**Kick-off memo: water-powered boxing robot kit**

Our customer sells science kits online to parents of children aged ten and up. It wants a tabletop boxing robot with a two-grip hand controller, worked by water hydraulics, that the child builds and then fights against a friend's. Its present water toys come back because they leak, or because a piece breaks in the post or in play.

**Volume and cost.** 60,000 sets a year, each one boxer with its controller. Aim for USD 9 a set, packed, ex works.

**What it must do**
- Run on the player's hands and tap water alone.
- Punch with either fist independently, and lean at least 15° to each side.
- Throw a straight punch that carries the fist at least 50 mm forward, to the face of an equal rival, within 0.3 s. The finger force may not exceed 20 N.
- Let the player change to a rising punch.
- Let the player raise each arm up to 40° out to the side, and turn it 20° inward or outward. It must stay as set.
- Show a hit: the struck head tips back and stays back until reset, and the boxer stays on its feet.
- Move about the table under the player's control.

**Limits**
- At most 200 mm tall in guard, and 150 g without the controller.
- One hour's play without a visible leak or a refill.
- The controller takes a 30 N sideways shove at the hand.
- EN 71-1, especially sharp edges and points.
- It travels as loose pieces in a parcel. The home supplies a flat screwdriver and a bowl of water, nothing else.
- Use the customer's stock hose: soft PVC, 4 mm outside, 2.5 mm inside.

**Who makes it.** We are a toy maker with a toolroom, injection presses, printing, assembly and packing. Regular suppliers offer rubber, springs, wire, turned and stamped metal, die castings, extrusions, small motors, electronics and cartons.

# The design

## What the hands have to give

The hard case is a punch: a child's finger, at most 20 N, must move the fist 50 mm within 0.3 s and leave enough force to bring it back. I design all cylinders for 4 bar, the pressure of a pad pressed hard to its end. The lean is slower, but must work both ways.

## Decisions

**1. One water circuit for each movement.** There are three circuits: right punch, left punch and lean. Each is a master cylinder, one hose and a slave. A finger pad on each grip throws that side's punch, and tilting the right grip leans the boxer. The left grip is fixed, so the controller has a steady handle.

**2. The punch cylinder hangs behind the shoulder.** Inside the upper arm it would be tidier, but the ram measures 41.5 mm between pins in guard and 54.3 mm thrown, and the upper arm has only 34 mm between pivots. So the barrel swings on a truss behind the shoulder and pushes a 13 mm crank as the water extends it. A 12.9 mm stroke turns the arm 61°.

**3. A link opens the elbow.** With the elbow locked bent, the same swing lifts the fist about 85 mm but draws it back 27 mm. That is a rising punch, not a straight one. A 41 mm link from the truss to the forearm's tail opens the elbow by about 115° as the arm rises. The glove's tip then moves from 45 to 101 mm ahead of the shoulder and arrives 148 mm above the table, at the height of the face. For the rising punch, the link's rear pin moves to a second socket in the upper arm. One arm thus gives both punches.

**4. A small slave and a larger master.** The slave's bore is 8 mm, so it needs 12.9 × 50.3 mm² = 0.65 ml. With 12 mm of travel, an 8 mm master gives only 0.60 ml, and a 10.5 mm master 1.04 ml. The ram takes 7.5 mm of its travel, and the rest covers hose swell, bubbles and the blow.

**5. A spring brings the fist back.** Suction of 0.3 bar on 50.3 mm² gives 1.5 N, against about 1.3 N of drag and weight: too close. A tension spring beside the barrel pulls 3.3 N in guard and 6.8 N thrown, and also returns the water and the finger pad. At the end of a punch the finger needs (6.8 + 1.3) / 50.3 × 86.6 = 14 N. With further losses I expect about 17 N. The spring's loops are closed, so no open hook points outward.

**6. Suction does return the lean.** Here both bores are 15 mm, 177 mm² each. The same 0.3 bar gives 5.3 N, against an estimated 3 N for torso and seal, so one hose drives both ways without a spring. The grip's 15° moves the rod 3.9 mm, and an 11 mm crank turns that into 20.7°. At full lean the crest moves 84 × sin 20.7° = 30 mm sideways, while the wheels stand 47 mm out. Moulded stops on the base and at the waist end the travel.

**7. Barrels in polypropylene, most else in ABS.** Plasticiser from soft PVC can crack stressed ABS, so the nozzles, barrels and hose collars are PP. At 4 bar the flat end of a 15 mm barrel sees 0.75 × 0.4 × 7.5² / 1.5² = 7.5 MPa. Each piston carries an EPDM cap with two lips, 0.4 mm over the bore and oiled with silicone. A sliding collar wedges each hose on its barb.

**8. Plastic pins instead of screws.** Steel shafts and screws would add bought parts at every pivot, and the cost aim rules them out. Eighteen moulded pins lock by a quarter turn of a screwdriver. Most fixed joints are press pegs with crush ribs. In ten of the peg patterns one hole is round and the others are slots pointing at it, so unequal shrinkage does not jam them. The two springs are the only metal.

**9. Settings that click.** Each shoulder lifts the arm sideways to 0, 22.5 or 45° and swings to −25, 0 or 25°, held by springy moulded fingers. A toothed ring turns the glove a quarter, to suit the punch.

**10. A head that stays down.** A return spring would wipe out the score. The neck tips 40° between stops, and a finger clicks into a notch at either end. It lets go at about 4 N mm, or 4 / 20 = 0.2 N on the face. The neck is 6 × 4 mm. An estimated hard jab of 256 N mm puts 256 / 16 mm³ = 16 MPa in it, with more at its corners.

**11. The hoses steer.** A separate push rod would be one more long piece in the box. Instead a clip joins the three hoses into a band, clamped at the controller, and the punch hoses are clamped again behind the waist. The band pushes the boxer on free heel wheels and toe rollers. Tail rollers wait 0.8 mm above the table to catch a backward tip.

## Making it

- **ABS:** 76 designs, injection moulded in orange, dark and white. Family moulds by colour suit 60,000 sets. Most pulled faces have 0.8° of draft.
- **PP:** nine designs, injection moulded. Side cores form the barrels' bores and waterways.
- **Side cores elsewhere** only where a hole or hollow crosses the pull, as in the truss, shoulder block and forearm.
- **Piston caps:** three sizes in EPDM, pressed in a mould that parts away from the sealing bands.
- **Springs:** 0.55 mm spring steel wire, 19 coils, nickel plated.
- **Bought:** PVC hose, cut to about 445, 406 and 388 mm, and silicone oil.

## Building, filling and refilling

1. Build the legs, forearms and mask as separate groups.
2. Oil the caps and put the pistons into their barrels. Fill each pair under water and join it by its hose. Set the lean pair's pistons where grip and waist will hold them at the same side's stops, so that a centred grip holds the boxer upright. The punch pairs then go into the arms and grips.
3. Shut the shoulders and neck between spine and chest frame, then hang this torso on the pelvis frame.
4. Close the pelvis round its cylinder and the hips, then add the torso with its frame, the hose bracket, the mask and the arms.
5. Close the controller's base round the grips and the lean cylinder.
6. Press the hoses into the clip and clamps.

To refill, pull off the clamp levers, slide back a hose collar and fill that circuit again under water.

## Against the brief

| Target | Verdict |
|---|---|
| Hands and tap water only | Met: two finger pads and a tilting grip work three water circuits, with nothing electric |
| Independent punches; lean 15° | Met by the stops: 20.7° each way; the pull by suction is to be tested |
| Fist 50 mm forward, to the face | Met: 56 mm straight ahead, and 51 mm with the arm turned in 25° to a rival standing opposite, one arm at a time; 148 mm high |
| Punch in 0.3 s | To be tested; 12.9 mm at 65 mm/s takes 0.2 s |
| Finger force 20 N | To be tested; about 17 N expected |
| Rising punch | Met, by moving one pin |
| Arms raised 40° sideways, turned 20°, and held | Angles met for each arm: 45° and 25°, but only one arm inward at a time; hold to be tested |
| Head tips and stays, boxer stands | To be tested |
| Moves about the table | To be tested; depends on hose stiffness |
| 200 mm tall | Met: 180 mm |
| 150 g | 125 g estimated; to be weighed |
| One hour without leak or refill | To be tested |
| 30 N shove on the controller | To be tested; about 32 MPa estimated in the fixed grip. The tilting grip's pivot studs, loaded by its heel on the stop, must still be worked out |
| EN 71-1; parcel | To be tested |
| Screwdriver and bowl only | Met for tools; a child's force on the press pegs is to be tested |
| Stock hose | Met: soft PVC, 4 × 2.5 mm, in all three circuits |
| USD 9 | Not costed; moulded pins, press pegs and family moulds serve it, but pieces, moulds and packing must be priced before release |

**Still open**
- With both arms swung inward the gloves meet, when both are lifted or when both punch at once. So only one may be set inward at a time. Before release the buyer must agree to that, and to the other fist passing beside a rival who stands opposite. Wider shoulders are no way out: with room for both lifted gloves to punch, a fist turned in would only graze the face.
- At 4 bar in the lean circuit, 0.4 × 177 = 71 N acts 14.5 mm in front of the pelvis frame's joint. That pulls about 42 N on each of its upper two pegs, and pressing one home takes only about 45 N. The frame needs a positive lock to the pelvis, which isn't in the model yet.
- The hose clamps are ABS and touch PVC. They need a long ageing test.
- The base's rear mould has a thin, deep steel web that the toolmaker must review.

design.py (build123d, millimetres) builds the pieces and their assembly, and ends with product, the parts list, where each made piece names the folder of its shop programs. Its other words: bodies: what moves as one, the first standing still; joins: how the copies of a body hold; joints: a tree, each at 0 in the pose drawn; stops: copies that meet at the end of a range; loops: pins that close a linkage; couples: gears, screws, belts and cables; followers: pushed along until they touch; rolls: how it runs on the floor; springs: their two ends; cables: drawn only; order: each copy with the way it comes from, and how far; show: about six seconds of the product at work; along: threaded on before the wire is fixed; beside: lies by the product; limbs: a latch, tab or flap that bends as part of its piece; yearly: how many are made in a year; spec: the ratings, loads, sizes and flows of such a product; drives: what moves each axis; tools: tool points with their payload. Part 1 of 4:

FILE: design.py
import functools
import math

from build123d import *


# A water-hydraulic boxer and its two-grip controller. The boxer faces -y and its left side is +x.
# Every moulding is pulled along its own z; most are parted at z = 0.

# ---- Mouldings and fits
DRAFT, CUSHION_TAPER = 0.8, 4
WALL = 1.5
PLAY = 0.2  # off a running shaft
EASE, CRUSH = 0.05, 0.2  # a peg's shank is under its hole, and its four crush ribs are over it
LAND, TIGHT_SMALL, TIGHT_LARGE = 1, 0.04, 0.05  # only a short land at its root is over the hole all round; a thumb presses a peg home with about 45 N
SLOT_RUN, RIB_PITCH = 0.2, 0.5  # a peg's room each way along a slot, and the pitch of the two ribs that bear on each of its flanks
SNUG = 0.04  # over its slot: a side of a flat tab
NOTCH, TOUCH = 0.55, 0.04  # a detent's depth, and its finger's preload in the notch
SQUEEZE = 0.6  # off a clamped tube
END_PLAY = 0.25
LEAD_IN, SEAT = 0.35, 2.3
SEAM = 0.3  # the depth of a moulded seam or sunk panel
PEG, SMALL_PEG, PEG_LENGTH = 3, 2, 3.3  # pegs and their holes
BORE = 4  # round a moulded stud
PIVOT, EYE = 5, 4  # a pivot's eye: hole and thickness
JOURNAL = EYE + 2 * END_PLAY
AXLE, AXLE_LENGTH = 8, 11.8  # of the waist and the punch pivots
SOCKET = PIVOT - PLAY
LOCK_SEAT, LOCK_WALL, LOCK_BAR, LOCK_SLOT = 2.9, 1.1, 1.2, 2.7  # a quarter-turn lock: its seat, the slotted wall, the bar behind it, and the slot's width
TUBE, WATERWAY = 4, 1.3  # soft PVC tube 4 x 2.5
NOZZLE_ROOT, NOZZLE, BARB, NOZZLE_LENGTH = 5, 3, 3.4, 6.5
BARB_PLACE, COLLAR_SEAT, COLLAR_BORE = 2.8, 2.5, 4.4  # the tube swells to 4.6 on the barb, where its collar squeezes its wall by 18%
CAP_OVERSIZE, CAP_LIP, CAP_SETBACK = 0.4, 0.9, 0.3  # a piston cap's lips: over the bore, their thickness, and how far they end short of the hub
CAP_GROOVE = (0.55, 1.6)  # behind each lip: its width at the floor, and its depth
CAP_NECK, CAP_HEAD = 5.4, 4.4  # the button that carries a cap, under the bore

# ---- Legs; places are (y, z)
FOOT_X, SHIN_X, STABILISER_X, THIGH_X = 47, 43.6, 41.8, 33.5
WHEEL_D, WHEEL_WIDTH, WHEEL_BORE = 21, 6, 6
ROLLER_D, ROLLER_WIDTH, ROLLER_BORE = 9, 3, 3
WHEEL = (17, WHEEL_D / 2)
TOE_ROLLER = (-21, ROLLER_D / 2)
TAIL_ROOT, TAIL_ROLLER, COIL_END = (39, 11), (53, 5.3), (41, 17)
TAIL_PEG_PITCH, CHEEK_FACE = 5.2, 5.2
ANKLE, KNEE, KNEE_REAR = (2, 20.5), (-15.5, 39), (2, 38.5)
KNEE_D, KNEE_TRAVEL = 9.5, 8
KNEE_FINGER, KNEE_FINGER_ROOT, KNEE_TOOTH = (-2.1, -0.6), 46.4, 0.5  # the finger that holds the knee, and how far the shin's stud lifts it
STABILISER_PEGS = [(12.5, 25), (20, 24.5)]
SOLE_TOP, SOLE_PEGS = ROLLER_D / 2, (2.5, -5.5)
SHOE_PEGS = [(side * x, y) for side in (1, -1) for x, y in ((7, -1.5), (6.4, -14))]
SOLE_PLAN = [(9.8, 11.5, 1.5), (10, -12, 20), (8.3, -28.5, 3.5)]
SOLE_TREAD = [(8.8, 5, 1.5), (9, -12, 20), (7.4, -23.5, 2.5)]
SHOE_PLAN = [(9.2, 9.5, 1.5), (9.4, -12, 20), (7.8, -27.8, 3)]
SHOE_SIDE = [(11, -3), (11, 3.5, 1), (3, 6, 2), (-5, 6.4, 1), (-8, 9.4, 1), (-18, 6.4, 3), (-24, 6, 8), (-30, 3.4), (-30, -3)]
FOOT_CORE = [(5.8, SOLE_TOP), (5.8, 16, 1), (-2.5, 17, 0.5), (-4.2, 21.6, 0.6), (-6, 21.3, 0.6), (-8.3, 13.5, 1), (-8.3, SOLE_TOP)]
GUARD_ORIGIN, GUARD_SLOPE = (-9, 52), 26
GUARD_TAB, GUARD_JOINT = (-6.3, 2.7, 3), -2.5  # the tab's ends and half width; where the two guards meet
THIGH_GUARD_PEG, KNEE_GUARD_PEG, KNEE_GUARD_DROP = 11, -9.3, 2.5
THIGH_GUARD_ROWS = [(-3, 12.2, 3.6), (4, 13.2, 5.8), (12, 14, 7), (20, 13.8, 6.6), (25, 12.6, 5), (27.5, 10.5, 3)]  # along, half width, height
KNEE_GUARD_PLAN = [(8.5, -13, 1.5), (12.8, -7.5, 2), (13, 6, 1)]
THIGH_PEGS, THIGH_HEAD = (53, 58.5), 2.6
HIP, HIP_Y, HIP_TILT, HIP_TRAVEL = (16.2, 66.5), 9, 12, 10  # (x, z) of the hip's face
HIP_D, HIP_LENGTH, HIP_STUD, HIP_CORE, HIP_LUG = 12.5, 13, 10, 7.7, (2, 5.9)
HIP_CLICK, HIP_RIDGE, HIP_FINGER, HIP_TOOTH = 11.8, 0.75, (12.9, 14.5), (-7, -4)  # the detent below a hip's axis: radius, ridge, finger, and its tooth along the axis

# ---- Pelvis, waist and chest; places are (x, z)
LEAN_BORE, LEAN_OD, LEAN_LENGTH, LEAN_NOZZLE = 15, 18, 24.5, 3.2
LEAN_FLANGE, LEAN_TRUNNION = (19.6, 20.4), 8  # the flange's place and diameter
PISTON_LAND = 4
LEAN_ROD, LEAN_COLLAR, LEAN_CAP, LEAN_PISTON = 9, 21, 5, 13  # the piston's face at mid-stroke
BARREL_Y, BARREL_Z = 11.5, 52.5
PELVIS_TOP, PELVIS_DEPTH = BARREL_Z + LEAN_LENGTH - PLAY, 17
PELVIS_PEGS = [(side * x, z) for side in (1, -1) for x, z in ((12, 74.4), (12.6, 56.8))]
FRAME_Y, FRAME_THICK = HIP_Y + PELVIS_DEPTH, 4
FRAME_PEGS = [(5.5, 72), (-5.5, 72), (0, 64.5)]
FRAME_OUTLINE = [(8, 60.5, 2), (19, 62, 4), (22.5, 76, 3), (20, 82, 2), (8, 83, 3), (4.5, 97, 1)]
FRAME_HUB, FRAME_RIB, FRAME_RIB_THICK = 12.5, [(4, 94), (7.4, 78.2)], 2.4  # the waist's hub, and a rib from it down to the pelvis, on the frame's front
WAIST_Z, WAIST_CRANK = 96, 11
WAIST_TONGUE = [(4, 0), (2, 15)]  # a flank of the tongue that stops the lean, from the waist's axis
BRACKET_Z, BRACKET_HUB, BRACKET_ARM, BRACKET_ANGLE, BRACKET_PEG = 78, 68, 25, 33, 3.5
BRACKET_TOP, CRADLE_DROP, CLAMP_PEGS = 4, 5.5, (12.5, 17.5)
SPINE_Y, CHEST_Y, CHEST_THICK = 18, 5.5, 3.2
TORSO_GAP = SPINE_Y - CHEST_Y
SPINE_OUTLINE = [(5, 90, 4), (8, 103, 3), (17, 112, 4), (24.8, 123, 3), (24.8, 135.5, 3)]
CHEST_OUTLINE = [(9, 106, 2), (19, 112, 3), (24.8, 124, 3), (24.8, 135, 3), (17, 139, 2), (12.5, 139, 1), (11, 136.3, 0.5)]
CHEST_PEGS = [(8, 114), (15, 119.5)]
CHEST_WINDOWS = [[(1.9, 110), (5.2, 110), (5.2, 116.8), (11.8, 116.8), (11.8, 122.4), (16, 122.4), (16, 125.4), (1.9, 125.4)]]
CHEST_ROWS = [(0, 128, 10.6), (1.8, 128.4, 11.4), (4, 128, 11.4), (6, 125.6, 10.6), (16, 125.4, 9.6), (19.5, 125.2, 8.6), (22, 124.6, 5.5)]  # x, top, depth
NECK_Z, NECK_TRAVEL, NECK_WIDTH, NECK_DRUM = 133, 40, 6, 4.6
NECK_NOTCH, NECK_FINGER = 0.4, (2.4, 1.1)  # lets go at 4 N mm, a blow of 0.2 N on the face: half of what tips the boxer

# ---- Head; rows are height, half width at the rim, then (x, depth) of cheek and eye, and the depth of the middle
FACE_ROWS = [(135, 7.2, (6.6, 10), (3.6, 14.6), 15.4), (146, 11.5, (11, 11), (6, 18), 20), (157, 13.5, (13, 11.5), (7.5, 19.2), 20.6),
             (165, 14, (13.3, 10), (7.5, 19.6), 20), (171, 10, (9.5, 9), (6.5, 16.6), 17), (175.5, 6.8, (6.3, 5), (5, 8), 8.3)]
MASK_BOTTOM, MASK_TOP = 139, 174.6
MASK_PEGS, CHIN_PEG = [(10.6, 162), (-10.6, 162)], (0, 143.2)
NECK_HALF, NECK_ROOT = 2, (141, 145)  # half the neck's thickness; inside the head it narrows from the first height and ends at the second
SKULL_WEB = [(1.5, 143), (0.5, 147.5), (0.5, 153)]  # half of the web that ties the neck to the back of the skull
JAW_PEG, EYE_PEG, BROW_PEG, CREST_PEG = (0, 142.8), (0, 150.5), (7.2, 157), (0, 165)
EYE_OUTLINE = [(3.6, 150.6), (5.6, 148.8), (11, 151), (11.3, 155.4), (9.9, 155), (9.7, 152.1), (5.9, 150.6), (4.8, 151.5)]
BROW_OUTLINE = [(1.2, 152.6, 0.4), (10.3, 155.8, 0.4), (10.3, 160.6, 0.4), (1.2, 154.4, 0.4)]
EYE_BAR = (7, 8.5)
CREST_ROWS = [  # x, then the side profile (depth, z)
    (0, [(20.9, 158.2), (23.4, 158.6), (24.7, 169.6, 0.6), (18.6, 175.8, 16), (8, 180.6, 22), (-7, 178, 1), (-7.5, 175.6), (8, 175.8, 2), (17.2, 171.3, 2), (20.2, 165.2, 2)]),
    (6, [(20.8, 161.5), (22.8, 161.9), (23.6, 169.7, 0.6), (18.2, 175.4, 16), (8, 180.3, 22), (-6.8, 177.7, 1), (-7.3, 175.7), (8, 175.9, 2), (17.3, 171.4, 2), (20.3, 165.3, 2)]),
    (9, [(20.55, 164.4), (21.9, 164.7), (22.1, 169.8, 0.6), (17.6, 174, 16), (8, 177.8, 22), (-6.4, 176.8, 0.4), (-6.9, 175.8), (8, 176, 2), (17.4, 171.5, 2), (20.4, 165.5, 2)])]

# ---- Shoulders and arms; places are (back, up) from the punch axis, and "out" is measured from the arm's middle plane
SHOULDER_Y, SHOULDER_Z, LIFT_X, SWING_X, ARM_X = 11, 130.5, 20.5, 32, 47
LIFTS, SWINGS = (0, 22.5, 45), (-25, 0, 25)
LIFT_BORE, LIFT_DRUM, SWING_DRUM, SWING_PIN = 5, 5.5, 4.2, 4
BLOCK_HALF, BLOCK_BACK, FORK_GAP, FORK_OUTSIDE, FORK_TIP = 4, 2, 5.7, 8.5, (5.6, 2.5)
STOP_POST = 5
DETENT_PEG, DETENT_FINGER, DETENT_HALF = (6, 118.5), 1.4, 2.4
TRUSS_OUT, ARM_OUT, ARM_HALF = -5.1, -0.5, 2.8
ARM_FACE = ARM_OUT + ARM_HALF
FOREARM_OUT = ARM_FACE + END_PLAY
RAM_OUT = FOREARM_OUT + EYE / 2
LINK_FACE = ARM_FACE + JOURNAL
SPRING_OUT = 15
UPPER_ARM, LINK, CRANK, CRANK_ANGLE = 34, 41, 13, 73
ANCHOR, TRUNNION = (13, -23), (46, 8)
TAIL = (-11, 9.5)  # the link's pin, in the forearm
UPPERCUT = (4.5, -8.8)  # the link's second socket, in the upper arm
GUARD_ANGLE, THROWN_ANGLE = 32, 93
RAM_BORE, RAM_OD, RAM_MOUTH, RAM_CAP, RAM_ROD, RAM_NECK = 8, 10.2, 31, 4.6, 30, 7.5
SADDLE_PEGS, SADDLE_TOP, SADDLE_JAW, SPRING_POST = (18, 26), 7.2, 2.7, 11
SPRING_D, SPRING_WIRE, SPRING_COILS, SPRING_NECK = 6.2, 0.55, 19, 3  # 0.27 N/mm; on its two seats it pulls 3.3 N in guard and 6.8 N thrown
SPRING_HEAD = 4.8  # of the crank pin, which the spring's closed loop slips over
WRIST_FRONT, RING_PLACE, WRIST_BOX, GLOVE_START = 3, 14.5, (27, 36.5), 38.4
MODULE, RING_TEETH, PINION_TEETH, PINION_BORE, PINION_START = 0.9, 14, 7, 2.5, 20
RING_FACE, WRIST_BORE, WRIST_SQUARE, WRIST_TURN = -2.35, 5, 6, 90
WRIST_FLAT, WRIST_CAM, WRIST_LEAF = 3.05, 4, (23.5, 26.3)  # the wrist's stops and detent
COVER_PEGS = [(7, 10), (32, 7)]  # along the forearm, and the height of their seats
COVER_ROWS = [(-6, 7.1, 12.6), (-1.5, 8.6, 15.4), (10, 9, 15.8), (13.5, 9, 15.8), (15.5, 8.5, 15), (28, 7.6, 12), (38, 7.6, 11.2)]  # along, half width, height
GLOVE_PLAN = [(0, 7, 5.6), (6, 11.4, 6), (29, 11.8, 5.6)]
GLOVE_BACK, GLOVE_PALM, GLOVE_FINGERS, KNUCKLES, GLOVE_WALL = 10, 9.5, 12.5, 24, 1.35
GLOVE_PEGS = [(12, 6.4), (12, -6.4), (21, 0)]

# ---- Controller; in a grip, places are (back, up) from its pivot, and in its head from the barrel's axis
BASE_Y, BASE_HALF, BASE_ENDS, BASE_HEIGHT, BASE_PARTING = 240, 19.5, (-84, 37), 10.5, 5
RIGHT_GRIP_X, LEFT_GRIP_X, GRIP_Z, GRIP_TILT = -72, 26, 10, 15
GRIP_STUD, GRIP_FOOT, GRIP_BAR = 5, 7, 15
RIGHT_HEEL, LEFT_HEEL, LEFT_STUD = 8.5, 0.5, -4.8
GRIP_INNER, GRIP_OUTER = 8, 10.5
GRIP_RIBS, GRIP_RIB_EDGE = (30, 50), 3
HEEL_RIB = (5.4, 6.6)  # the faces of a rib from each end of the fixed grip's foot up to the first cross rib
GRIP_HEAD, HEAD_TILT = 82, 8
STRIP_PEGS = [(-17, 17), (-23.4, 64)]
CAP_PEGS, KEEPER_PEGS = [(11.2, 2.5), (11.2, -16)], [(-48, 5.8), (-48, -5.8)]
NOSE_INNER, SIGHT = 5, (-32, 13.6)
MASTER_BORE, MASTER_OD, MASTER_FLOOR, MASTER_MOUTH, MASTER_CAP = 10.5, 13, 2, 30, 5
MASTER_NOZZLE, MASTER_STUB, COLLAR_HALF = -2, -5.5, 8
PLUNGER_END, PLUNGER_HALF, PAD_PEG = 72, (3.8, 3.4), 2
PLUNGER_TRAVEL = 12  # 7.5 fill the ram, 1.8 swell the tube, and the rest is for the blow and for bubbles
LEAN_MASTER = (-26, 17)  # (x, z) of the closed end
LEAN_FOOT = (19, -12.8)  # a second pair of pegs under the barrel, which keeps it level
BASE_PEGS, END_PEG, END_PEG_Z = [(-60, 4.2), (-20, 4.2), (10, 4.2)], 4, 6.5
CLAMP_X, CLAMP_PIN_Z, CLAMP_PEG, CLAMP_TUBE_Z, LEVER_PEGS = -10, 7, (6.5, 4.4), 19.5, [(12.4, 5), (12.4, 11)]
CLIP, CLIP_SLOPE, CLIP_LENGTH, TUBE_PITCH = (-12, 122, 42.5), 12, 14, TUBE - SQUEEZE / 2


# ---- What follows from the sizes
def shank(size, root, mouth, end):
    """The profile of a peg in a hole of this size: tight as far as a land past the hole's mouth, and eased from there on."""
    tight = size + (TIGHT_SMALL if size <= PEG else TIGHT_LARGE)
    return [(root, tight), (mouth + LAND, tight), (mouth + LAND + 0.1, size - EASE), (end, size - EASE)]


def polar(radius, angle, centre=(0, 0)):
    return (centre[0] + radius * math.cos(math.radians(angle)), centre[1] + radius * math.sin(math.radians(angle)))


def heading(a, b):
    return math.degrees(math.atan2(b[1] - a[1], b[0] - a[0]))


def swung(point, angle, centre=(0, 0)):
    """A point of a part that is turned by angle and stands at centre."""
    return polar(math.hypot(*point), heading((0, 0), point) + angle, centre)


def arm_pose(angle):
    """The four-bar and the cylinder with the upper arm at this angle: its pins, and the headings of its parts."""
    upper = 270 - angle
    elbow, crank = polar(UPPER_ARM, upper), polar(CRANK, upper + CRANK_ANGLE)
    span, lever = math.dist(elbow, ANCHOR), math.hypot(*TAIL)
    to_tail = heading(elbow, ANCHOR) - math.degrees(math.acos((span**2 + lever**2 - LINK**2) / (2 * span * lever)))
    tail = polar(lever, to_tail, elbow)
    return dict(upper=upper, elbow=elbow, crank=crank, tail=tail, forearm=to_tail - heading((0, 0), TAIL),
                link=heading(ANCHOR, tail), ram=heading(TRUNNION, crank), reach=math.dist(TRUNNION, crank))


RIGHT, LEFT = -1, 1
POSE = {RIGHT: arm_pose(GUARD_ANGLE), LEFT: arm_pose(THROWN_ANGLE)}
RAM_STROKE = POSE[LEFT]["reach"] - POSE[RIGHT]["reach"]
RAM_FLOOR = POSE[RIGHT]["reach"] - RAM_ROD - RAM_CAP
PUNCH_GAIN = (MASTER_BORE / RAM_BORE) ** 2
PLUNGER_STROKE = RAM_STROKE / PUNCH_GAIN
PLUNGER_PISTON = MASTER_FLOOR + MASTER_CAP + PLUNGER_TRAVEL
SPRING_FREE = (SPRING_COILS + 1) * SPRING_WIRE  # close wound, without its loops
SPRING_LOOP = SPRING_D - 2 * SPRING_WIRE
SPRING_HOOK = SPRING_LOOP - SPRING_NECK / 2  # from a neck's axis to the first coil
KNEE_REACH, KNEE_LEVEL = math.dist(KNEE, KNEE_REAR), heading(KNEE, KNEE_REAR)
LEAN_STROKE = GRIP_BAR * math.sin(math.radians(GRIP_TILT))
LEAN_ANGLE = math.degrees(math.asin(LEAN_STROKE / WAIST_CRANK))
LIFT_POSTS = [swung((BLOCK_BACK - STOP_POST / 2, -8), LIFTS[0], (LIFT_X, SHOULDER_Z)), swung((BLOCK_BACK - STOP_POST / 2, 8), LIFTS[-1], (LIFT_X, SHOULDER_Z))]
TAIL_HEADING = heading(TAIL_ROOT, TAIL_ROLLER)
SLOPE = math.tan(math.radians(DRAFT))
ADD, CUT, KEEP = Mode.ADD, Mode.SUBTRACT, Mode.INTERSECT
HERE = Location()
SIDE, FRONT, BACK = Plane.YZ.location, Plane.XZ.location, Rot(0, 0, 180) * Plane.XZ.location
PLAN = Rot(-90, 0, 0) * Rot(0, 0, 180)  # outlines in (-x, z), stacked along y
GRIP_HEAD_PLACE = Pos(0, GRIP_HEAD) * Rot(0, 0, -HEAD_TILT)


# ---- Sketches. An outline gives its wire for any inset, so that walls can be drafted, chamfered and hollowed.
def closed(arcs):
    edges = []
    for arc, after in zip(arcs, arcs[1:] + arcs[:1]):
        if len(arc) == 3:
            edges.append(Edge.make_three_point_arc(*arc))
        edges.append(Edge.make_line(arc[-1], after[0]))
    return Wire(edges)


def anticlockwise(points):
    area = sum(a[0] * b[1] - a[1] * b[0] for a, b in zip(points, points[1:] + points[:1]))
    return points if area >= 0 else points[::-1]


def poly(corners):
    """A polygon through corners (x, y) or (x, y, radius)."""
    corners = anticlockwise(list(corners))
    points = [Vector(c[0], c[1]) for c in corners]
    ways = [(b - a).normalized() for a, b in zip(points, points[1:] + points[:1])]

    def wire(inset):
        moved = []
        for k, point in enumerate(points):
            a, b = (Vector(-way.Y, way.X) for way in (ways[k - 1], ways[k]))
            moved.append(point + (a + b) * (inset / (1 + a.dot(b))))
        arcs = []
        for k, (corner, point) in enumerate(zip(corners, moved)):
            if len(corner) < 3 or not corner[2]:
                arcs.append([point])
                continue
            a, b = ways[k - 1], ways[k]
            turn = math.atan2(a.cross(b).Z, a.dot(b))
            radius = max(corner[2] - inset * math.copysign(1, turn), 0.15)
            room = 0.49 * min((point - moved[k - 1]).length, (moved[(k + 1) % len(moved)] - point).length)
            run = min(radius * math.tan(abs(turn) / 2), room)
            arcs.append([point - a * run, point + (b - a).normalized() * (run * math.tan(abs(turn) / 4)), point + b * run])
        return closed(arcs)
    return wire


def paired(half):
    """Corners of the +x half, and their mirror image."""
    return [*half, *((-c[0], *c[1:]) for c in reversed(half))]


def paired_y(half):
    return [*half, *((c[0], -c[1], *c[2:]) for c in reversed(half))]


def both(places):
    return [(side * x, y) for x, y in places for side in (1, -1)]


def rect(x0, y0, x1, y1, radius=0.0):
    return poly([(x0, y0, radius), (x1, y0, radius), (x1, y1, radius), (x0, y1, radius)])


def disc(centre, diameter):
    return lambda inset: Wire([Edge.make_circle(diameter / 2 - inset, Plane(origin=(centre[0], centre[1], 0)))])


def belt(*circles):
    """The outline that a belt takes round circles (x, y, radius); it runs behind those of negative radius."""
    circles = anticlockwise(list(circles))
    normals = [heading(a, b) - math.degrees(math.acos((a[2] - b[2]) / math.dist(a[:2], b[:2]))) for a, b in zip(circles, circles[1:] + circles[:1])]

    def wire(inset):
        arcs = []
        for k, (x, y, radius) in enumerate(circles):
            sweep = (normals[k] - normals[k - 1]) % 360 - (360 if radius < 0 else 0)
            arcs.append([Vector(*polar(radius - inset, normals[k - 1] + sweep * part, (x, y))) for part in (0, 0.5, 1)])
        return closed(arcs)
    return wire


# ---- Features of a moulding. Each adds to, cuts from or trims the part that is being built.
def lofted(levels, on=HERE, smooth=False):
    """A solid through levels (z, outline, inset)."""
    return Solid.make_loft([outline(inset).moved(on * Pos(0, 0, z)) for z, outline, inset in levels], ruled=not smooth)


def skin(levels, on=HERE, mode=ADD, smooth=False):
    add(lofted(levels, on, smooth), mode=mode)


def listed(things):
    return things if isinstance(things, list) else [things]


def pad(outlines, z0, z1, edge=0.0, on=HERE, mode=ADD, root=None):
    """A drafted extrusion, widest at the parting if it crosses it and else at z0; edge chamfers its free ends."""
    root = (0 if z0 * z1 < 0 else z0) if root is None else root
    steps = [(root, 0)]
    for z in {z0, z1} - {root}:
        run = abs(z - root)
        steps += [(z - math.copysign(edge, z - root), SLOPE * (run - edge)), (z, SLOPE * run + edge)] if 0 < edge < run else [(z, SLOPE * run)]
    add([lofted([(z, outline, inset) for z, inset in sorted(steps)], on) for outline in listed(outlines)], mode=mode)


def pocket(outlines, mouth, floor, on=HERE, edge=0.0):
    pad(outlines, mouth, floor, edge, on, CUT, root=mouth)


def window(outlines, z0, z1, waist=0.0, on=HERE):
    """A cut right through, narrowest at the waist, where the mould's halves meet."""
    add([lofted([(z, outline, -SLOPE * abs(z - waist)) for z in sorted({z0, waist, z1})], on) for outline in listed(outlines)], mode=CUT)


def engrave(body, outlines, mouth, floor):
    """Seams and sunk panels that follow the faces of a body, as far down as floor."""
    sunk = body.moved(Pos(0, 0, math.copysign(SEAM, floor - mouth)))
    for outline in listed(outlines):
        add(lofted([(mouth, outline, 0), (floor, outline, SLOPE * abs(floor - mouth))]) - sunk, mode=CUT)


def straight(outlines, z0, z1, on=HERE, mode=ADD):
    add([lofted([(z0, outline, 0), (z1, outline, 0)], on) for outline in listed(outlines)], mode=mode)


def revolved(profile):
    """A solid about the x axis through (x, diameter)."""
    points = [(profile[0][0], 0), *((x, d / 2) for x, d in profile if d), (profile[-1][0], 0)]
    return Solid.revolve(Face(Wire.make_polygon([Vector(*p) for p in points])), 360, Axis.X)


def lying(profile, start=(0, 0), angle=0.0, z=0.0):
    """A round body that lies across the pull; its larger shoulders and end faces are coned by the draft."""
    rows = [[profile[0][0], 0], *map(list, profile), [profile[-1][0], 0]]
    rows = [row + [row[0]] for row in rows]
    for a, b in zip(rows, rows[1:]):
        if a[2] == b[2] and max(a[1], b[1]) > 6:
            (b if b[1] > a[1] else a)[0] += SLOPE * (b[1] - a[1]) / 2
    return revolved([row[:2] for row in rows]).moved(Pos(*start, z) * Rot(0, 0, angle))


def turned(profile, start=(0, 0), angle=0.0, z=0.0, on=HERE, mode=ADD):
    add(lying(profile, start, angle, z).moved(on), mode=mode)


def upright(profile, places, on=HERE, mode=ADD):
    """Round bodies along the pull, through (z, diameter)."""
    add([revolved(profile).moved(on * Pos(*place) * Rot(0, -90, 0)) for place in listed(places)], mode=mode)


def ribs(size, start, end, slot=False):
    """Four crush ribs along x for a hole of this size, ramped at the end that enters first. For a slot along z, two face each flank."""
    tip, half = (size + CRUSH) / 2, RIB_PITCH / 2
    flank = [(tip - 2 * CRUSH, -half - 2 * CRUSH), (tip, -half), (tip - half, 0), (tip, half), (tip - 2 * CRUSH, half + 2 * CRUSH)]
    section = poly(paired(flank) if slot else [polar(tip, 90 * k) for k in range(4)])
    return lofted([(start, section, 0), (end - math.copysign(0.6, end - start), section, 0), (end, section, CRUSH)], SIDE)


def peg(size, length, start=0.0, slot=False):
    return revolved([*shank(size, start, 0, length - LEAD_IN), (length, size - 2 * LEAD_IN)]) + ribs(size, start, length - LEAD_IN - 0.05, slot)


def pattern(places, datum):
    """Each place, and whether it has a slot. Only the datum's hole is round: the others are slots that point at it, so that the two mouldings may shrink unlike."""
    return [(Pos(*place), False) if datum in (None, place) else (Pos(*place) * Rot(0, 0, heading(datum, place)), True) for place in listed(places)]


def pegs(places, seat, way, size=PEG, length=PEG_LENGTH, on=HERE, datum=None):
    add([peg(size, length, slot=slot).moved(on * place * Pos(0, 0, seat) * Rot(0, -90 * way, 0)) for place, slot in pattern(places, datum)])


def bores(places, mouth, floor, size=BORE, on=HERE):
    """Straight holes, for what turns or slides in them."""
    upright([(mouth, size + LEAD_IN), (mouth + math.copysign(LEAD_IN, floor - mouth), size), (floor, size)], places, on, CUT)


def holes(places, mouth, floor, size=PEG, on=HERE, flare=False, datum=None):
    """Holes with a lead-in and a straight seat; beyond the seat they narrow by the draft, or flare toward the far side."""
    way, beyond = math.copysign(1, floor - mouth), abs(floor - mouth) - LEAD_IN - SEAT
    taper = [(floor - way * beyond, size), (floor, size + 2 * SLOPE * beyond * (1 if flare else -1))] if beyond > 0.2 else [(floor, size)]
    profile = [(mouth, size + LEAD_IN), (mouth + way * LEAD_IN, size), *taper]
    oblong = [(z, belt((-SLOT_RUN, 0, width / 2), (SLOT_RUN, 0, width / 2)), 0) for z, width in profile]
    add([lofted(oblong, on * place) if slot else revolved(profile).moved(on * place * Rot(0, -90, 0)) for place, slot in pattern(places, datum)], mode=CUT)


def side_pegs(places, angle, size=PEG, length=PEG_LENGTH, on=HERE, slot=False):
    """Pegs that lie in the parting plane; a slot for one runs in that plane too."""
    add([peg(size, length, -0.6, slot).moved(on * Pos(*place) * Rot(0, 0, angle) * Rot(90 if slot else 0, 0, 0)) for place in listed(places)])


def dome(outline, height, radius, wall=0.0, way=1, mode=ADD):
    """A cushion on the parting plane with tapered flanks and a rounded crown; with wall, the room inside it."""
    with BuildPart(mode=Mode.PRIVATE) as cushion:
        extrude(Face(outline(wall)), amount=height - wall, taper=CUSHION_TAPER)
        fillet(cushion.edges().group_by(Axis.Z)[-1], radius - wall)
    add(cushion.part if way > 0 else cushion.part.mirror(Plane.XY), mode=mode)


def nozzle(root_start, root_end, place, angle):
    """A barbed nozzle for the 4 x 2.5 tube, behind it the ribbed seat of the tube's collar."""
    barb = root_end + BARB_PLACE
    turned([*shank(NOZZLE_ROOT, root_start, root_end - COLLAR_SEAT, root_end), (root_end, NOZZLE + 0.6), (root_end + 0.3, NOZZLE), (barb - 0.2, NOZZLE), (barb, BARB),
            (root_end + NOZZLE_LENGTH, NOZZLE - 0.1)], place, angle)
    add(ribs(NOZZLE_ROOT, root_end - COLLAR_SEAT, root_end - 0.1).moved(Pos(*place) * Rot(0, 0, angle)))


def button(bore, cap_length):
    """The profile of the knob that a piston cap is stretched over, from the piston's face outward."""
    neck, head = bore - CAP_NECK, bore - CAP_HEAD
    return [(0, neck), (1.6, neck), (1.8, head), (cap_length - 1.7, head), (cap_length - 1.2, head - 1)]


def notch(radius, angle, centre=(0, 0), depth=NOTCH):
    """A detent's notch in a drum, with flanks of 45 degrees."""
    return poly([swung(corner, angle, centre) for corner in ((radius - depth, 0), (radius + depth, 2 * depth), (radius + depth, -2 * depth))])


def lock_bar(length, width):
    """The outline of a lock's bar, or of the slot that it passes, along x."""
    return belt(*((way * (length - width) / 2, 0, width / 2) for way in (1, -1)))


def lock_room(place, mouth, back):
    """The room that a lock's bar turns in, cored from the back of the piece."""
    wall = mouth + math.copysign(LOCK_SEAT + LOCK_WALL, back - mouth)
    return revolved([(wall, PIVOT), (back, PIVOT + 2 * SLOPE * abs(back - wall))]).moved(Pos(*place) * Rot(0, 0, 90) * Rot(0, -90, 0))


def lock_window(place, mouth, way, reach):
    """The same room where the back is closed: a side core forms it along way * y, behind a mouth that looks toward -z."""
    wall, half = mouth + LOCK_SEAT + LOCK_WALL, PIVOT / 2
    levels = [(way * along, rect(-half - grow, wall, half + grow, wall + LOCK_BAR + PLAY + grow / 2, 0.3), 0) for along in (-half, reach) for grow in [SLOPE * (along + half)]]
    return lofted(levels, Pos(*place) * PLAN)


def socket(place, mouth, room, angle=0.0):
    """A quarter-turn pin's seat and slotted wall, with the room behind them; the slot lies at angle."""
    way = math.copysign(1, room.center().Z - mouth)
    bores(place, mouth, mouth + way * LOCK_SEAT, SOCKET)
    pocket(lock_bar(SOCKET - 0.1, LOCK_SLOT), mouth + way * (LOCK_SEAT - 0.1), mouth + way * (LOCK_SEAT + LOCK_WALL + 0.1), Pos(*place) * Rot(0, 0, angle))
    add(room, mode=CUT)


def open_socket(place, mouth, back, angle=0.0):
    socket(place, mouth, lock_room(place, mouth, back), angle)


def axle(place, seat, way, back):
    """A hollow stub that a pivot turns on; an axle pin locks in its end and keeps the pivot on."""
    end = seat + way * AXLE_LENGTH
    pad(disc(place, AXLE - PLAY), seat, end, edge=LEAD_IN)
    open_socket(place, end, back, 90)


# ---- Quarter-turn pins. One part turns on the journal; the shank runs on at full size into the other part's socket and stops on its wall.
# The bar at the tip passes the slot and is turned behind it, and crush ribs keep it from turning back.
def locking_pin(head, journal):
    """head: its profile, which ends at x = 0 and has the driver's slot in its other end."""
    seat, neck = journal + LOCK_SEAT, LOCK_SLOT - 0.3
    bar = seat + LOCK_WALL + EASE
    with BuildPart() as part:
        turned([*head, *shank(SOCKET, 0, journal, seat - 0.2), (seat, SOCKET - 0.45), (seat, neck), (bar + 0.1, neck)])
        add(ribs(SOCKET, journal + 0.1, seat - 0.3))
        straight(lock_bar(SOCKET - 0.3, LOCK_SLOT - PLAY), bar, bar + LOCK_BAR, SIDE)
        window(rect(head[0][0] - 1, -0.6, head[0][0] + 1.2, 0.6), -6, 6)
    return part.part


def pin(head, head_length, journal=JOURNAL):
    return locking_pin([(-head_length, head - 1.6), (0.8 - head_length, head), (0, head)], journal)


def make_pivot_pin():
    return pin(8.4, 4.5)


def make_axle_pin():
    return pin(9.6, 4.4, 0)


def make_cap_pin():
    return pin(9.2, 2.6)


def make_knee_pin():
    return pin(KNEE_D, 5.6)


def make_stub_pin():
    return pin(7, 2.6)


# ---- Legs
KNEE_FACE = THIGH_X + EYE / 2 + END_PLAY - SHIN_X


def knee_window(reach):
    return lock_window(KNEE, KNEE_FACE, -1, reach)


@functools.cache
def make_left_shin():
    middle = FOOT_X - SHIN_X
    with BuildPart() as part:
        pad([disc(KNEE, KNEE_D), disc(KNEE_REAR, 10)], KNEE_FACE, 2.8, edge=0.5)
        pad(belt((*KNEE, 2.8), (*KNEE_REAR, 2.8)), -3, 1.6, edge=0.5)
        turned([(3, 4.6), (8, 4.6), (8.4, 6), (14, 6), (14.4, 4.4), (18, 4.4), (18.4, 5.6), (22.4, 5.6)], KNEE, heading(KNEE, ANKLE))
        turned([(3, 4), (6.5, 4), (6.9, 5.4), (11, 5.4), (11.4, 3.8), (15.5, 3.8)], KNEE_REAR, heading(KNEE_REAR, (5, 22)))
        pad(poly([KNEE, KNEE_REAR, (4.6, 23), ANKLE]), -0.65, 0.65)
        pad(poly(FOOT_CORE), middle - 5, middle + 5, edge=0.5)
        pad(disc(ANKLE, 9.4), -3.6, middle + 5.6, edge=0.6)
        pad(belt((*ANKLE, 2.8), (*STABILISER_PEGS[0], 2.8)), 0, 4, edge=0.5)
        pad(belt((*STABILISER_PEGS[0], 3.8), (*STABILISER_PEGS[1], 3)), 0, 6.4, edge=0.6)
        # the laces
        pad(poly([(-7.5, 9.6), (-7.5, 13.6), (-17.4, 10.9, 0.4), (-17.4, 9.6)]), 0, 2 * middle)
        pad([disc((-9.6 - 2.2 * k, 13.2 - 0.6 * k), 1.5) for k in range(4)], 0, 2 * middle - 0.3)
        pocket(rect(-6.6, 6.2, 4.3, 14.4, 1), middle - 5, middle + 3.5)
        pocket(disc(ANKLE, 5.6), middle + 5.6, -1.8)
        socket(KNEE, KNEE_FACE, knee_window(6), 90)
        pocket([disc(KNEE, 6), disc(KNEE_REAR, 6.4)], 2.8, 2.2)
        pocket(disc(KNEE_REAR, 6), 2.3, -5.6)
        upright([(KNEE_FACE, BORE - PLAY), (KNEE_FACE - EYE, BORE - PLAY), (KNEE_FACE - EYE - LEAD_IN, PEG)], KNEE_REAR)
        holes(STABILISER_PEGS, 0, 7)
        side_pegs([(y, SOLE_TOP) for y in SOLE_PEGS], -90, length=3)
    return part.part


@functools.cache
def make_left_thigh():
    guards = Pos(*GUARD_ORIGIN) * Rot(0, 0, GUARD_SLOPE)
    slack = math.degrees(PLAY / KNEE_REACH)
    slot = [polar(KNEE_REACH, KNEE_LEVEL - angle, KNEE) for angle in (slack, KNEE_TRAVEL - slack)]
    tooth = polar(KNEE_REACH - (BORE - PLAY) / 2 + KNEE_TOOTH, KNEE_LEVEL - KNEE_TRAVEL / 2, KNEE)
    front, back = KNEE_FINGER
    head = [(HIP_Y, z) for z in THIGH_PEGS]
    with BuildPart() as part:
        pad([disc(KNEE, KNEE_D), belt(*((*end, 4.8) for end in slot))], -EYE / 2, EYE / 2, edge=0.4)
        pad([belt((*KNEE, 2), (0, 33.4, 1.7)), belt((*KNEE, 2.2), (6, 56.5, 2.2)), belt((*KNEE_REAR, 1.8), (*head[0], 1.8))], -1.4, 1.4)
        turned([(13, 4.6), (18, 4.6), (18.4, 5.4), (24, 5.4)], KNEE, heading(KNEE, (6, 56.5)))
        turned([(6.5, 4.2), (7, 5.2), (9, 5.2), (9.4, 4.2), (10.4, 4.2), (10.8, 5), (13.5, 5)], KNEE_REAR, heading(KNEE_REAR, head[0]))
        pad(belt(*((*place, 3.5) for place in head)), -THIGH_HEAD, THIGH_HEAD, edge=0.4)
        # the tab that keys both guards, and the pegs that hold them
        pad(poly([(GUARD_TAB[0], -6), (GUARD_TAB[1], -6), (GUARD_TAB[1], 6.2, 0.6), (-3.5, 5.2, 1), (GUARD_TAB[0], 3.8, 1)]), -GUARD_TAB[2], GUARD_TAB[2], 0.4, guards)
        window(rect(-4.3, -2.6, 0.7, 2, 0.8), -4, 4, on=guards)
        pad([rect(THIGH_GUARD_PEG - 2.2, -3.6, THIGH_GUARD_PEG + 2.2, 1.4), rect(KNEE_GUARD_PEG - 1.6, -6.4, KNEE_GUARD_PEG + 1.6, -2)], -1.9, 1.9, on=guards)
        side_pegs((THIGH_GUARD_PEG, 1.4), 90, length=3, on=guards)
        side_pegs((KNEE_GUARD_PEG, -2), 90, SMALL_PEG, 2.6, guards)
        bores(KNEE, -EYE / 2, EYE, PIVOT)
        # the slot's ends stop the shin's stud, and a finger that it clicks past holds it at either end
        window(belt(*((*end, (BORE + PLAY) / 2) for end in slot)), -3, 3)
        window(rect(front - 1.3, tooth[1] - 2.2, back + 1.5, KNEE_FINGER_ROOT - 2), -3, 3)
        flank = tooth[0] - back
        pad(poly([(front, tooth[1] - flank), (back, tooth[1] - flank), tooth, (back, tooth[1] + flank), (back, KNEE_FINGER_ROOT + 3), (front, KNEE_FINGER_ROOT + 3)]), -1.35, 1.35)
        bores(head, -THIGH_HEAD, THIGH_HEAD + 1, PEG)
    return part.part


def make_hip():
    level = Rot(0, 0, -HIP_TILT) * Pos(-HIP[0], -HIP[1])
    face = THIGH_X - THIGH_HEAD
    with BuildPart() as part:
        turned([(PLAY, HIP_D), (HIP_LENGTH - 0.7, HIP_D), (HIP_LENGTH, HIP_D - 1.4)])
        # the stud turns freely in the pelvis; its lugs are the stops and keep it in
        turned([(-4.4, HIP_STUD - PLAY), (1, HIP_STUD - PLAY)])
        straight(rect(-HIP_LUG[0], -HIP_LUG[1], *HIP_LUG), -4.2, -2.6, SIDE)
        pad(poly([(22, 63), (28.6, 64.4), (face, 61, 1), (face, 50, 1), (27, 50, 1.5), (26, 57, 4)]), -2.2, 2.2, 0.4, level)
        side_pegs([(face, z) for z in THIGH_PEGS], 0, length=4.5, on=level)
        # a finger whose tooth clicks over the pelvis's two ridges: upright, and at either stop
        pad(rect(HIP_TOOTH[0], -HIP_FINGER[1], 9, -HIP_FINGER[0]), -2.1, 2.1)
        slope, point = HIP_RIDGE / hip_click(HIP_TRAVEL / 2, HIP_RIDGE)[1], HIP_CLICK - TOUCH
        straight(poly(paired_y([(-radius, (radius - point) / slope) for radius in (HIP_CLICK + 0.15, HIP_FINGER[0] + 0.2)])), HIP_TOOTH[0] + 0.1, HIP_TOOTH[1], SIDE)
        add([hip_core(-5), hip_recess(HIP_LENGTH + 1)], mode=CUT)
    return part.part


def hip_click(angle, height=0.0):
    """A corner of the hip's detent, seen along its axis: (up, along the pull)."""
    return polar(HIP_CLICK + height, 180 - angle)


def hip_core(start):
    return revolved([(start, HIP_CORE), (-4.4, HIP_CORE), (HIP_LENGTH - 1.7, HIP_CORE - 0.3)])


def hip_recess(end):
    return revolved([(HIP_LENGTH - 0.5, 6.6), (HIP_LENGTH, 7), (end, 7)])


@functools.cache
def make_left_stabiliser():
    face = SHIN_X - STABILISER_X
    hub = FOOT_X - WHEEL_WIDTH / 2 - END_PLAY - STABILISER_X
    axle_end = hub + WHEEL_WIDTH + 2 * END_PLAY
    tail_pegs = [polar(k * TAIL_PEG_PITCH, TAIL_HEADING, TAIL_ROOT) for k in (0, 1)]
    coil = [(2, 3.4), *((5 + 2.4 * k + along, d) for k in range(6) for along, d in ((0, 3.8), (0.3, 6), (1.1, 6), (1.4, 3.8))), (21, 3.4)]
    with BuildPart() as part:
        pad(disc(WHEEL, 9.6), -2.8, hub, edge=0.5)
        pad(belt((*WHEEL, 1.8), (*STABILISER_PEGS[1], 1.8)), -1.3, 1.3)
        pad(belt((*STABILISER_PEGS[0], 2.8), (*STABILISER_PEGS[1], 3.2)), -2.2, face, edge=0.4)
        turned(coil, STABILISER_PEGS[1], heading(STABILISER_PEGS[1], COIL_END))  # an imitation coil-over
        turned([(3, 3), (8, 3), (8.3, 3.6), (14, 3.6), (14.3, 3), (21, 3)], WHEEL, heading(WHEEL, TAIL_ROOT))
        pad(belt((*COIL_END, 1.6), (*TAIL_ROOT, 2.4)), -1.2, 1.2)
        pad(disc(COIL_END, 5), -2.4, 2.4, edge=0.4)
        pad(belt((*TAIL_ROOT, 3.7), (*TAIL_ROLLER, 3.3)), -2.6, face, edge=0.7)
        pad(belt(*((*place, 2.8) for place in tail_pegs)), face, CHEEK_FACE)
        pad(disc(WHEEL, WHEEL_BORE - PLAY), hub, axle_end, edge=0.3)
        pegs(STABILISER_PEGS, face, 1)
        holes([WHEEL], axle_end, 0.5)
        holes(tail_pegs, CHEEK_FACE, -0.6)
        bores(TAIL_ROLLER, face, -3, ROLLER_BORE)
        window(disc(COIL_END, 2), -3, 3)
        pocket(disc(WHEEL, 6), -2.8, -1.6)
        pocket(disc(STABILISER_PEGS[1], 3), -2.2, -1)
    return part.part


def make_tail_cheek():
    length = math.dist(TAIL_ROOT, TAIL_ROLLER)
    with BuildPart() as part:
        pad(belt((0, 0, 3.7), (length, 0, 3.3)), 0, 2.8, edge=0.9)
        pegs([(0, 0), (TAIL_PEG_PITCH, 0)], 0, -1)
        bores((length, 0), 0, 3, ROLLER_BORE)
    return part.part

def make_heel_wheel():
    half = WHEEL_WIDTH / 2
    with BuildPart() as part:
        pad(disc((0, 0), WHEEL_D), -half, half, edge=0.8)
        for way in (1, -1):
            upright([(way * half, WHEEL_D - 5.6), (way * 0.75, WHEEL_D - 6.4)], (0, 0), mode=CUT)
        pad(disc((0, 0), WHEEL_BORE + 3), -half, half)
        window([disc(polar(5.9, 120 * k), 2.2) for k in range(3)], -2, 2)
        bores((0, 0), -half, half + 1, WHEEL_BORE)
    return part.part


def make_wheel_keeper():
    eyes = both([(6, 0)])
    with BuildPart() as part:
        pad(rect(-5, -1.8, 5, 1.8), 0, 1.4)
        pad([*(disc(eye, 5.6) for eye in eyes), disc((0, 0), 7.2)], 0, 1.9, edge=0.4)
        window([disc(eye, 2.6) for eye in eyes], 0, 3)
        pegs((0, 0), 0, -1)
    return part.part


def make_roller():
    half, stub = ROLLER_WIDTH / 2, ROLLER_BORE - PLAY
    with BuildPart() as part:
        pad(disc((0, 0), ROLLER_D), -half, half, edge=0.5)
        upright([(-half - 3.2, stub - 0.6), (-half - 2.9, stub), (half + 2.9, stub), (half + 3.2, stub - 0.6)], (0, 0))
    return part.part


def roller_seat():
    turned([(-5.6, ROLLER_BORE), (5.6, ROLLER_BORE)], (0, TOE_ROLLER[0]), mode=CUT)


def make_sole():
    plan, tread = poly(paired(SOLE_PLAN)), poly(paired(SOLE_TREAD))
    gap = ROLLER_WIDTH / 2 + END_PLAY
    with BuildPart() as part:
        skin([(0.6 - SOLE_TOP, tread, 0), (-2.8, plan, 0.2), (0, plan, 0)])
        window([rect(-3.6, 6.2, 3.6, 14, 1), rect(-gap, TOE_ROLLER[0] - 4.9, gap, TOE_ROLLER[0] + 4.9)], -5, 0)
        pocket([rect(-4.2, -14.6, 4.2, -8.4, 1), rect(-4.6, -2.8, 4.6, -0.2, 0.6)], 0, -2.7)
        pocket([rect(side * x0, y0, side * x1, y1, 0.6) for side in (1, -1) for x0, y0, x1, y1 in ((6.2, -11.4, 8.2, -4.2), (6.2, 1.2, 8.2, 5.6), (3, -18.4, 7.4, -16.2))], 0, -2.6)
        pocket(rect(-2.4, -30, 2.4, -27.4), -SOLE_TOP, -1.6)  # the notch in the toe
        roller_seat()
        holes(both([(FOOT_X - SHIN_X, y) for y in SOLE_PEGS]), 0, -5)
        holes(SHOE_PEGS, 0, -2.9, SMALL_PEG, datum=SHOE_PEGS[0])
    return part.part


def shoe_body(wall):
    plan, side = poly(paired(SHOE_PLAN)), poly(SHOE_SIDE)
    skin([(0, plan, wall), (10, plan, wall + 0.7)])
    skin([(x, side, wall + drop) for x, drop in ((-10, 2.9), (-7.8, 0.8), (-5.6, 0), (5.6, 0), (7.8, 0.8), (10, 2.9))], SIDE, KEEP)


def make_shoe():
    gap = ROLLER_WIDTH / 2 + END_PLAY
    with BuildPart() as part:
        shoe_body(0)
        engrave(part.part, poly(paired([(5.8, -26, 2), (7.2, -19), (6.4, -19), (5.2, -25.2, 1.4)])), 8, 2)  # the toe cap's seam
        with BuildPart(mode=CUT):
            shoe_body(1.25)
            window([rect(side * (abs(x) - 1.5), y - 1.7, side * 10, y + 1.7, 0.8) for x, y in SHOE_PEGS for side in [math.copysign(1, x)]], 0, 10)
            window([rect(side * (gap + 0.1), TOE_ROLLER[0] - 2.7, side * 5, TOE_ROLLER[0] + 2.7) for side in (1, -1)], 0, 10)
        window(poly(paired([(3.6, -17.7, 0.6), (3.6, -8.6), (5.25, -8.6), (5.25, 14)])), 0, 11)
        roller_seat()
        pegs(SHOE_PEGS, 0, -1, SMALL_PEG, 2.6, datum=SHOE_PEGS[0])
    return part.part


def guard_cuts(way, drop):
    """Trims a guard at the joint between the two, and opens the slot for the thigh's tab."""
    joint = GUARD_JOINT + way * 0.1
    straight(poly([(joint, drop - 1), (joint + way * 0.5, 10), (joint - way * 30, 10), (joint - way * 30, drop - 1)]), -20, 20, Pos(0, 0, -drop) * SIDE, CUT)
    window(rect(-GUARD_TAB[2] - 0.15, GUARD_TAB[0] - 0.15, GUARD_TAB[2] + 0.15, GUARD_TAB[1] + 0.15), 0, 10)


@functools.cache
def make_left_thigh_guard():
    def rows(wall):
        return [(along - wall * (along == THIGH_GUARD_ROWS[-1][0]), poly(paired([(half + 0.5, -3), (half - 0.2, 0.36 * height, 4), (0.5 * half, height, 14)])), wall)
                for along, half, height in THIGH_GUARD_ROWS]
    with BuildPart() as part:
        skin(rows(0), PLAN, smooth=True)
        straight(rect(-20, -10, 20, 30), 0, -5, mode=CUT)
        engrave(part.part, poly(paired([(4.4, -2.8), (4.4, 1.5), (5.6, 6, 0.8)])), 8, 1)  # the panel round the tab
        with BuildPart(mode=CUT):
            skin(rows(1.4), PLAN, smooth=True)
            window(disc((0, THIGH_GUARD_PEG), 5.2), 1.4, 8, waist=1.4)
        guard_cuts(1, 0)
        window(poly([(-2.2, 30), (-2.2, 16, 1.5), (-7, 15, 2), (-16, 13), (-16, 30)]), 0, 8)  # clears the hip
        holes((0, THIGH_GUARD_PEG), 1.4, 5.6)
    return part.part


def make_knee_guard():
    plan = poly(paired(KNEE_GUARD_PLAN))
    top = poly(paired([(5.2, -10.6, 1.5), (7.4, -6, 2), (7.6, 5, 1)]))
    with BuildPart() as part:
        skin([(0, plan, 0), (2.4, plan, 0.3), (5.6, top, 0)])
        engrave(part.part, [rect(side * 2.7, -14, side * 3.5, -8.6) for side in (1, -1)], 6, 2.6)
        with BuildPart(mode=CUT):
            skin([(0, plan, 1.3), (1.9, plan, 1.55), (4.3, top, 0.5)])
            window(rect(-2.2, -14, 2.2, KNEE_GUARD_PEG + 2, 0.8), 0.5, 6, waist=0.5)
        guard_cuts(-1, -KNEE_GUARD_DROP)
        holes((0, KNEE_GUARD_PEG), 0.5, 3.6, SMALL_PEG)
    return part.part


# ---- Cylinders: barrels, caps and tube collars
def piston_cap(bore, length):
    """A double cup seal of 50 Shore, fitted with silicone oil; its open end lies on z = 0. One lip faces the water and one the air.
    Each stands free over a groove and bears on the bore with 0.9 N all round; the pressure on it does the rest."""
    width, depth = CAP_GROOVE
    lip, root = bore + CAP_OVERSIZE, bore - 2 * CAP_LIP
    hub = root - 2 * width
    end = [(0, hub - 0.05), (depth, hub), (depth, root), (CAP_SETBACK, lip - 2 * CAP_LIP), (CAP_SETBACK, lip), (CAP_SETBACK + 0.25, lip), (depth + 0.3, bore - 0.3)]
    with BuildPart() as part:
        upright([*end, *((length - z, diameter) for z, diameter in reversed(end))], (0, 0))
        upright(button(bore, length), (0, 0), mode=CUT)
    return part.part


def make_small_cap():
    return piston_cap(RAM_BORE, RAM_CAP)


def make_medium_cap():
    return piston_cap(MASTER_BORE, MASTER_CAP)


def make_large_cap():
    return piston_cap(LEAN_BORE, LEAN_CAP)


def make_tube_collar():
    """Slides up the tube, which a cone leads into the bore, and wedges it on the barb."""
    length = COLLAR_SEAT + BARB_PLACE + 0.7
    with BuildPart() as part:
        pad(disc((0, 0), 7.2), 0, length, edge=0.4)
        pad(belt((0, 0, 2.6), (8, 0, 1.6)), 0, 2.4, edge=0.4)
        upright([(0, NOZZLE_ROOT + LEAD_IN), (LEAD_IN, NOZZLE_ROOT), (COLLAR_SEAT, NOZZLE_ROOT), (COLLAR_SEAT, NOZZLE_ROOT - 0.2), (COLLAR_SEAT + 1, COLLAR_BORE), (length, COLLAR_BORE)], (0, 0), mode=CUT)
    return part.part


def lean_bore(end):
    return revolved([(WALL, LEAN_BORE), (LEAN_LENGTH - 0.5, LEAN_BORE), (LEAN_LENGTH, LEAN_BORE + 0.6), (end, LEAN_BORE + 0.6)])


def lean_waterway(end):
    return revolved([(LEAN_BORE / 2 - 1, WATERWAY), (end, WATERWAY)]).moved(Pos(LEAN_NOZZLE, 0) * Rot(0, 0, 90))


LEAN_NOZZLE_SEAT = LEAN_OD / 2 + 3


def lean_barrel(flanged):
    place, flange = LEAN_FLANGE
    rim = [(place - 0.2, LEAN_OD), (place, flange), (place + 1.3, flange), (place + 1.5, LEAN_OD)] if flanged else []
    with BuildPart() as part:
        turned([(0, LEAN_OD - 1), (0.5, LEAN_OD), *rim, (LEAN_LENGTH, LEAN_OD)])
        nozzle(LEAN_BORE / 2, LEAN_NOZZLE_SEAT, (LEAN_NOZZLE, 0), 90)
        if not flanged:
            pad(disc((LEAN_TRUNNION, 0), 6), -LEAN_OD / 2 - 0.3, LEAN_OD / 2 + 0.3)
            pad(belt((LEAN_FOOT[0], -LEAN_BORE / 2, 3.4), (*LEAN_FOOT, 2.2)), -WALL, WALL)
            for way in (1, -1):
                pegs((LEAN_TRUNNION, 0), way * (LEAN_OD / 2 + 0.3), way)
                pegs(LEAN_FOOT, way * WALL, way, datum=(LEAN_TRUNNION, 0))
        add([lean_bore(LEAN_LENGTH + 1), lean_waterway(LEAN_OD + 1)], mode=CUT)
    return part.part


def make_waist_barrel():
    return lean_barrel(flanged=True)


def make_lean_barrel():
    return lean_barrel(flanged=False)


def make_barrel_collar():
    with BuildPart() as part:
        pad(disc((0, 0), LEAN_COLLAR), 0, 2.8, edge=0.6)
        pegs((0, 0), 0, -1, LEAN_BORE, 2.6)
        bores((0, 0), -2.6, 3, LEAN_ROD + 0.3)
        window([rect(side * 4, -0.8, side * 5.8, 0.8) for side in (1, -1)], -3, 3)  # vents
        pocket([rect(-2.5, side * 7.8, 2.5, side * 9, 0.3) for side in (1, -1)], 2.8, 1.6)
    return part.part


def tee(end, grow):
    """The head by which a rod pushes and pulls its piston; it slides in sideways, and the barrel keeps it there."""
    return lambda inset: poly(paired_y([(1.15, 3.5, 0.3), (2.8, 3.5, 0.3), (2.8, 1.6), (end, 1.6)]))(inset - grow)


def make_lean_piston():
    land = LEAN_BORE - 0.3
    with BuildPart() as part:
        turned([*((-x, d) for x, d in reversed(button(LEAN_BORE, LEAN_CAP))), (0, land), (PISTON_LAND - 0.4, land), (PISTON_LAND, land - 0.8)])
        window(tee(5, 0), -LEAN_BORE, LEAN_BORE)
    return part.part


ROD_FOOT = LEAN_PISTON + PISTON_LAND  # from a lean barrel's closed end, at mid-stroke
WAIST_ROD_TOP = 99


def waist_rod_core(end):
    return revolved([(BARREL_Z + ROD_FOOT + 2, 4.9), (WAIST_ROD_TOP, 5.8), (end, 5.8)]).moved(Rot(0, 0, 90))


def make_waist_rod():
    foot = BARREL_Z + ROD_FOOT
    near = -WAIST_CRANK * math.cos(math.radians(LEAN_ANGLE))
    with BuildPart() as part:
        turned([(foot, LEAN_ROD), (WAIST_ROD_TOP - 0.4, LEAN_ROD), (WAIST_ROD_TOP, LEAN_ROD - 0.8)], angle=90)
        pad(belt((-WAIST_CRANK, WAIST_Z, 4.6), (-2.5, WAIST_Z + 1, 1.6), (-2.5, WAIST_Z - 6, 1.6)), -EYE / 2, EYE / 2)
        window(belt((-WAIST_CRANK - 0.2, WAIST_Z, PIVOT / 2), (near + 0.2, WAIST_Z, PIVOT / 2)), -3, 3)
        pad(tee(5, SNUG), -EYE / 2, EYE / 2, on=Pos(0, foot - PISTON_LAND) * Rot(0, 0, 90))
        add(waist_rod_core(WAIST_ROD_TOP + 1), mode=CUT)
    return part.part


# ---- Pelvis: two halves shut round the waist barrel and the hips' studs
def hip_place(side):
    return Pos(side * HIP[0], HIP[1]) * Rot(0, 0, 90 - side * (90 - HIP_TILT))


def pelvis_seats(barrel_z):
    place, flange = LEAN_FLANGE
    groove = [(-5, LEAN_OD), (place - 0.3, LEAN_OD), (place - 0.1, flange + 0.3), (place + 1.4, flange + 0.3), (place + 1.6, LEAN_OD), (LEAN_LENGTH + 2, LEAN_OD)]
    seat = [(d / 2, along + BARREL_Z) for along, d in groove]
    turned(groove, (0, BARREL_Z), 90, barrel_z, mode=CUT)
    if barrel_z > 0:
        straight(poly(paired(seat)), 0, barrel_z, mode=CUT)
    stop = swung(HIP_LUG, -HIP_TRAVEL)
    for side in (1, -1):
        hip = hip_place(side)
        turned([(-4.7, HIP_STUD), (1, HIP_STUD)], on=hip, mode=CUT)
        window(rect(0, -12, 8, 12), 0, PELVIS_DEPTH + 1, on=hip)
        straight(poly(paired([(stop[0], 0), (stop[0], stop[1] + 0.3), (1.2, HIP_LUG[1] + 0.5)])), -4.4, -2.4, hip * SIDE, CUT)


def hip_housings():
    for side in (1, -1):
        turned([(-8.4, 15), (-1, 15), (0.2, 13)], (side * HIP[0], HIP[1]), 90 - side * (90 - HIP_TILT))
    straight(rect(-30, 40, 30, 90), 0, -10, mode=CUT)
    pad([belt((x, z, 2.8), (x, z + 5, 2.8)) for x, z in PELVIS_PEGS if z < HIP[1]], 0, 4, edge=0.6)
    ridge = [hip_click(0, -1), hip_click(0), hip_click(HIP_TRAVEL / 2, HIP_RIDGE), hip_click(HIP_TRAVEL), hip_click(HIP_TRAVEL, -1)]
    for side in (1, -1):
        straight(poly([(side * up, depth) for up, depth in ridge]), *HIP_TOOTH, hip_place(side) * SIDE)


def skirt(half_width, bottom, top, bevel):
    return poly(paired([(half_width, bottom), (half_width, top - bevel), (half_width - bevel * 0.6, top)]))


def make_pelvis_front():
    with BuildPart() as part:
        hip_housings()
        skin([(0, skirt(15.6, 70.2, PELVIS_TOP, 3), 0), (5, skirt(15.2, 70.4, PELVIS_TOP - 0.1, 4.4), 0), (9, skirt(12.4, 70.6, PELVIS_TOP - 0.4, 4.6), 0), (12.6, skirt(7.4, 70.9, 73.2, 1), 0)])
        engrave(part.part, [rect(side * 7.8, 69, side * 8.6, PELVIS_TOP - 1) for side in (1, -1)], 13, 8.4)
        pelvis_seats(HIP_Y - BARREL_Y)
        holes(PELVIS_PEGS, 0, 3, SMALL_PEG, datum=PELVIS_PEGS[0])
    return part.part


def make_pelvis_rear():
    with BuildPart() as part:
        hip_housings()
        skin([(0, skirt(15.6, 70.2, PELVIS_TOP, 3), 0), (PELVIS_DEPTH, skirt(14.6, 70.5, PELVIS_TOP - 0.3, 3), 0)])
        pad(rect(-10.8, 60.2, 10.8, 72, 1), 0, PELVIS_DEPTH)
        pelvis_seats(BARREL_Y - HIP_Y)
        pocket([rect(side * 3.2, 61.6, side * 9.3, 69, 0.8) for side in (1, -1)], PELVIS_DEPTH, 12.2)
        pocket([rect(side * 8.8, 71.9, side * 13.2, 75.4, 0.6) for side in (1, -1)], PELVIS_DEPTH, 10)
        holes(FRAME_PEGS, PELVIS_DEPTH, PELVIS_DEPTH - 3.6, datum=FRAME_PEGS[0])
        pegs(PELVIS_PEGS, 0, -1, SMALL_PEG, 2.7, datum=PELVIS_PEGS[2])  # this half faces backward, so its round hole's peg is at -x
    return part.part
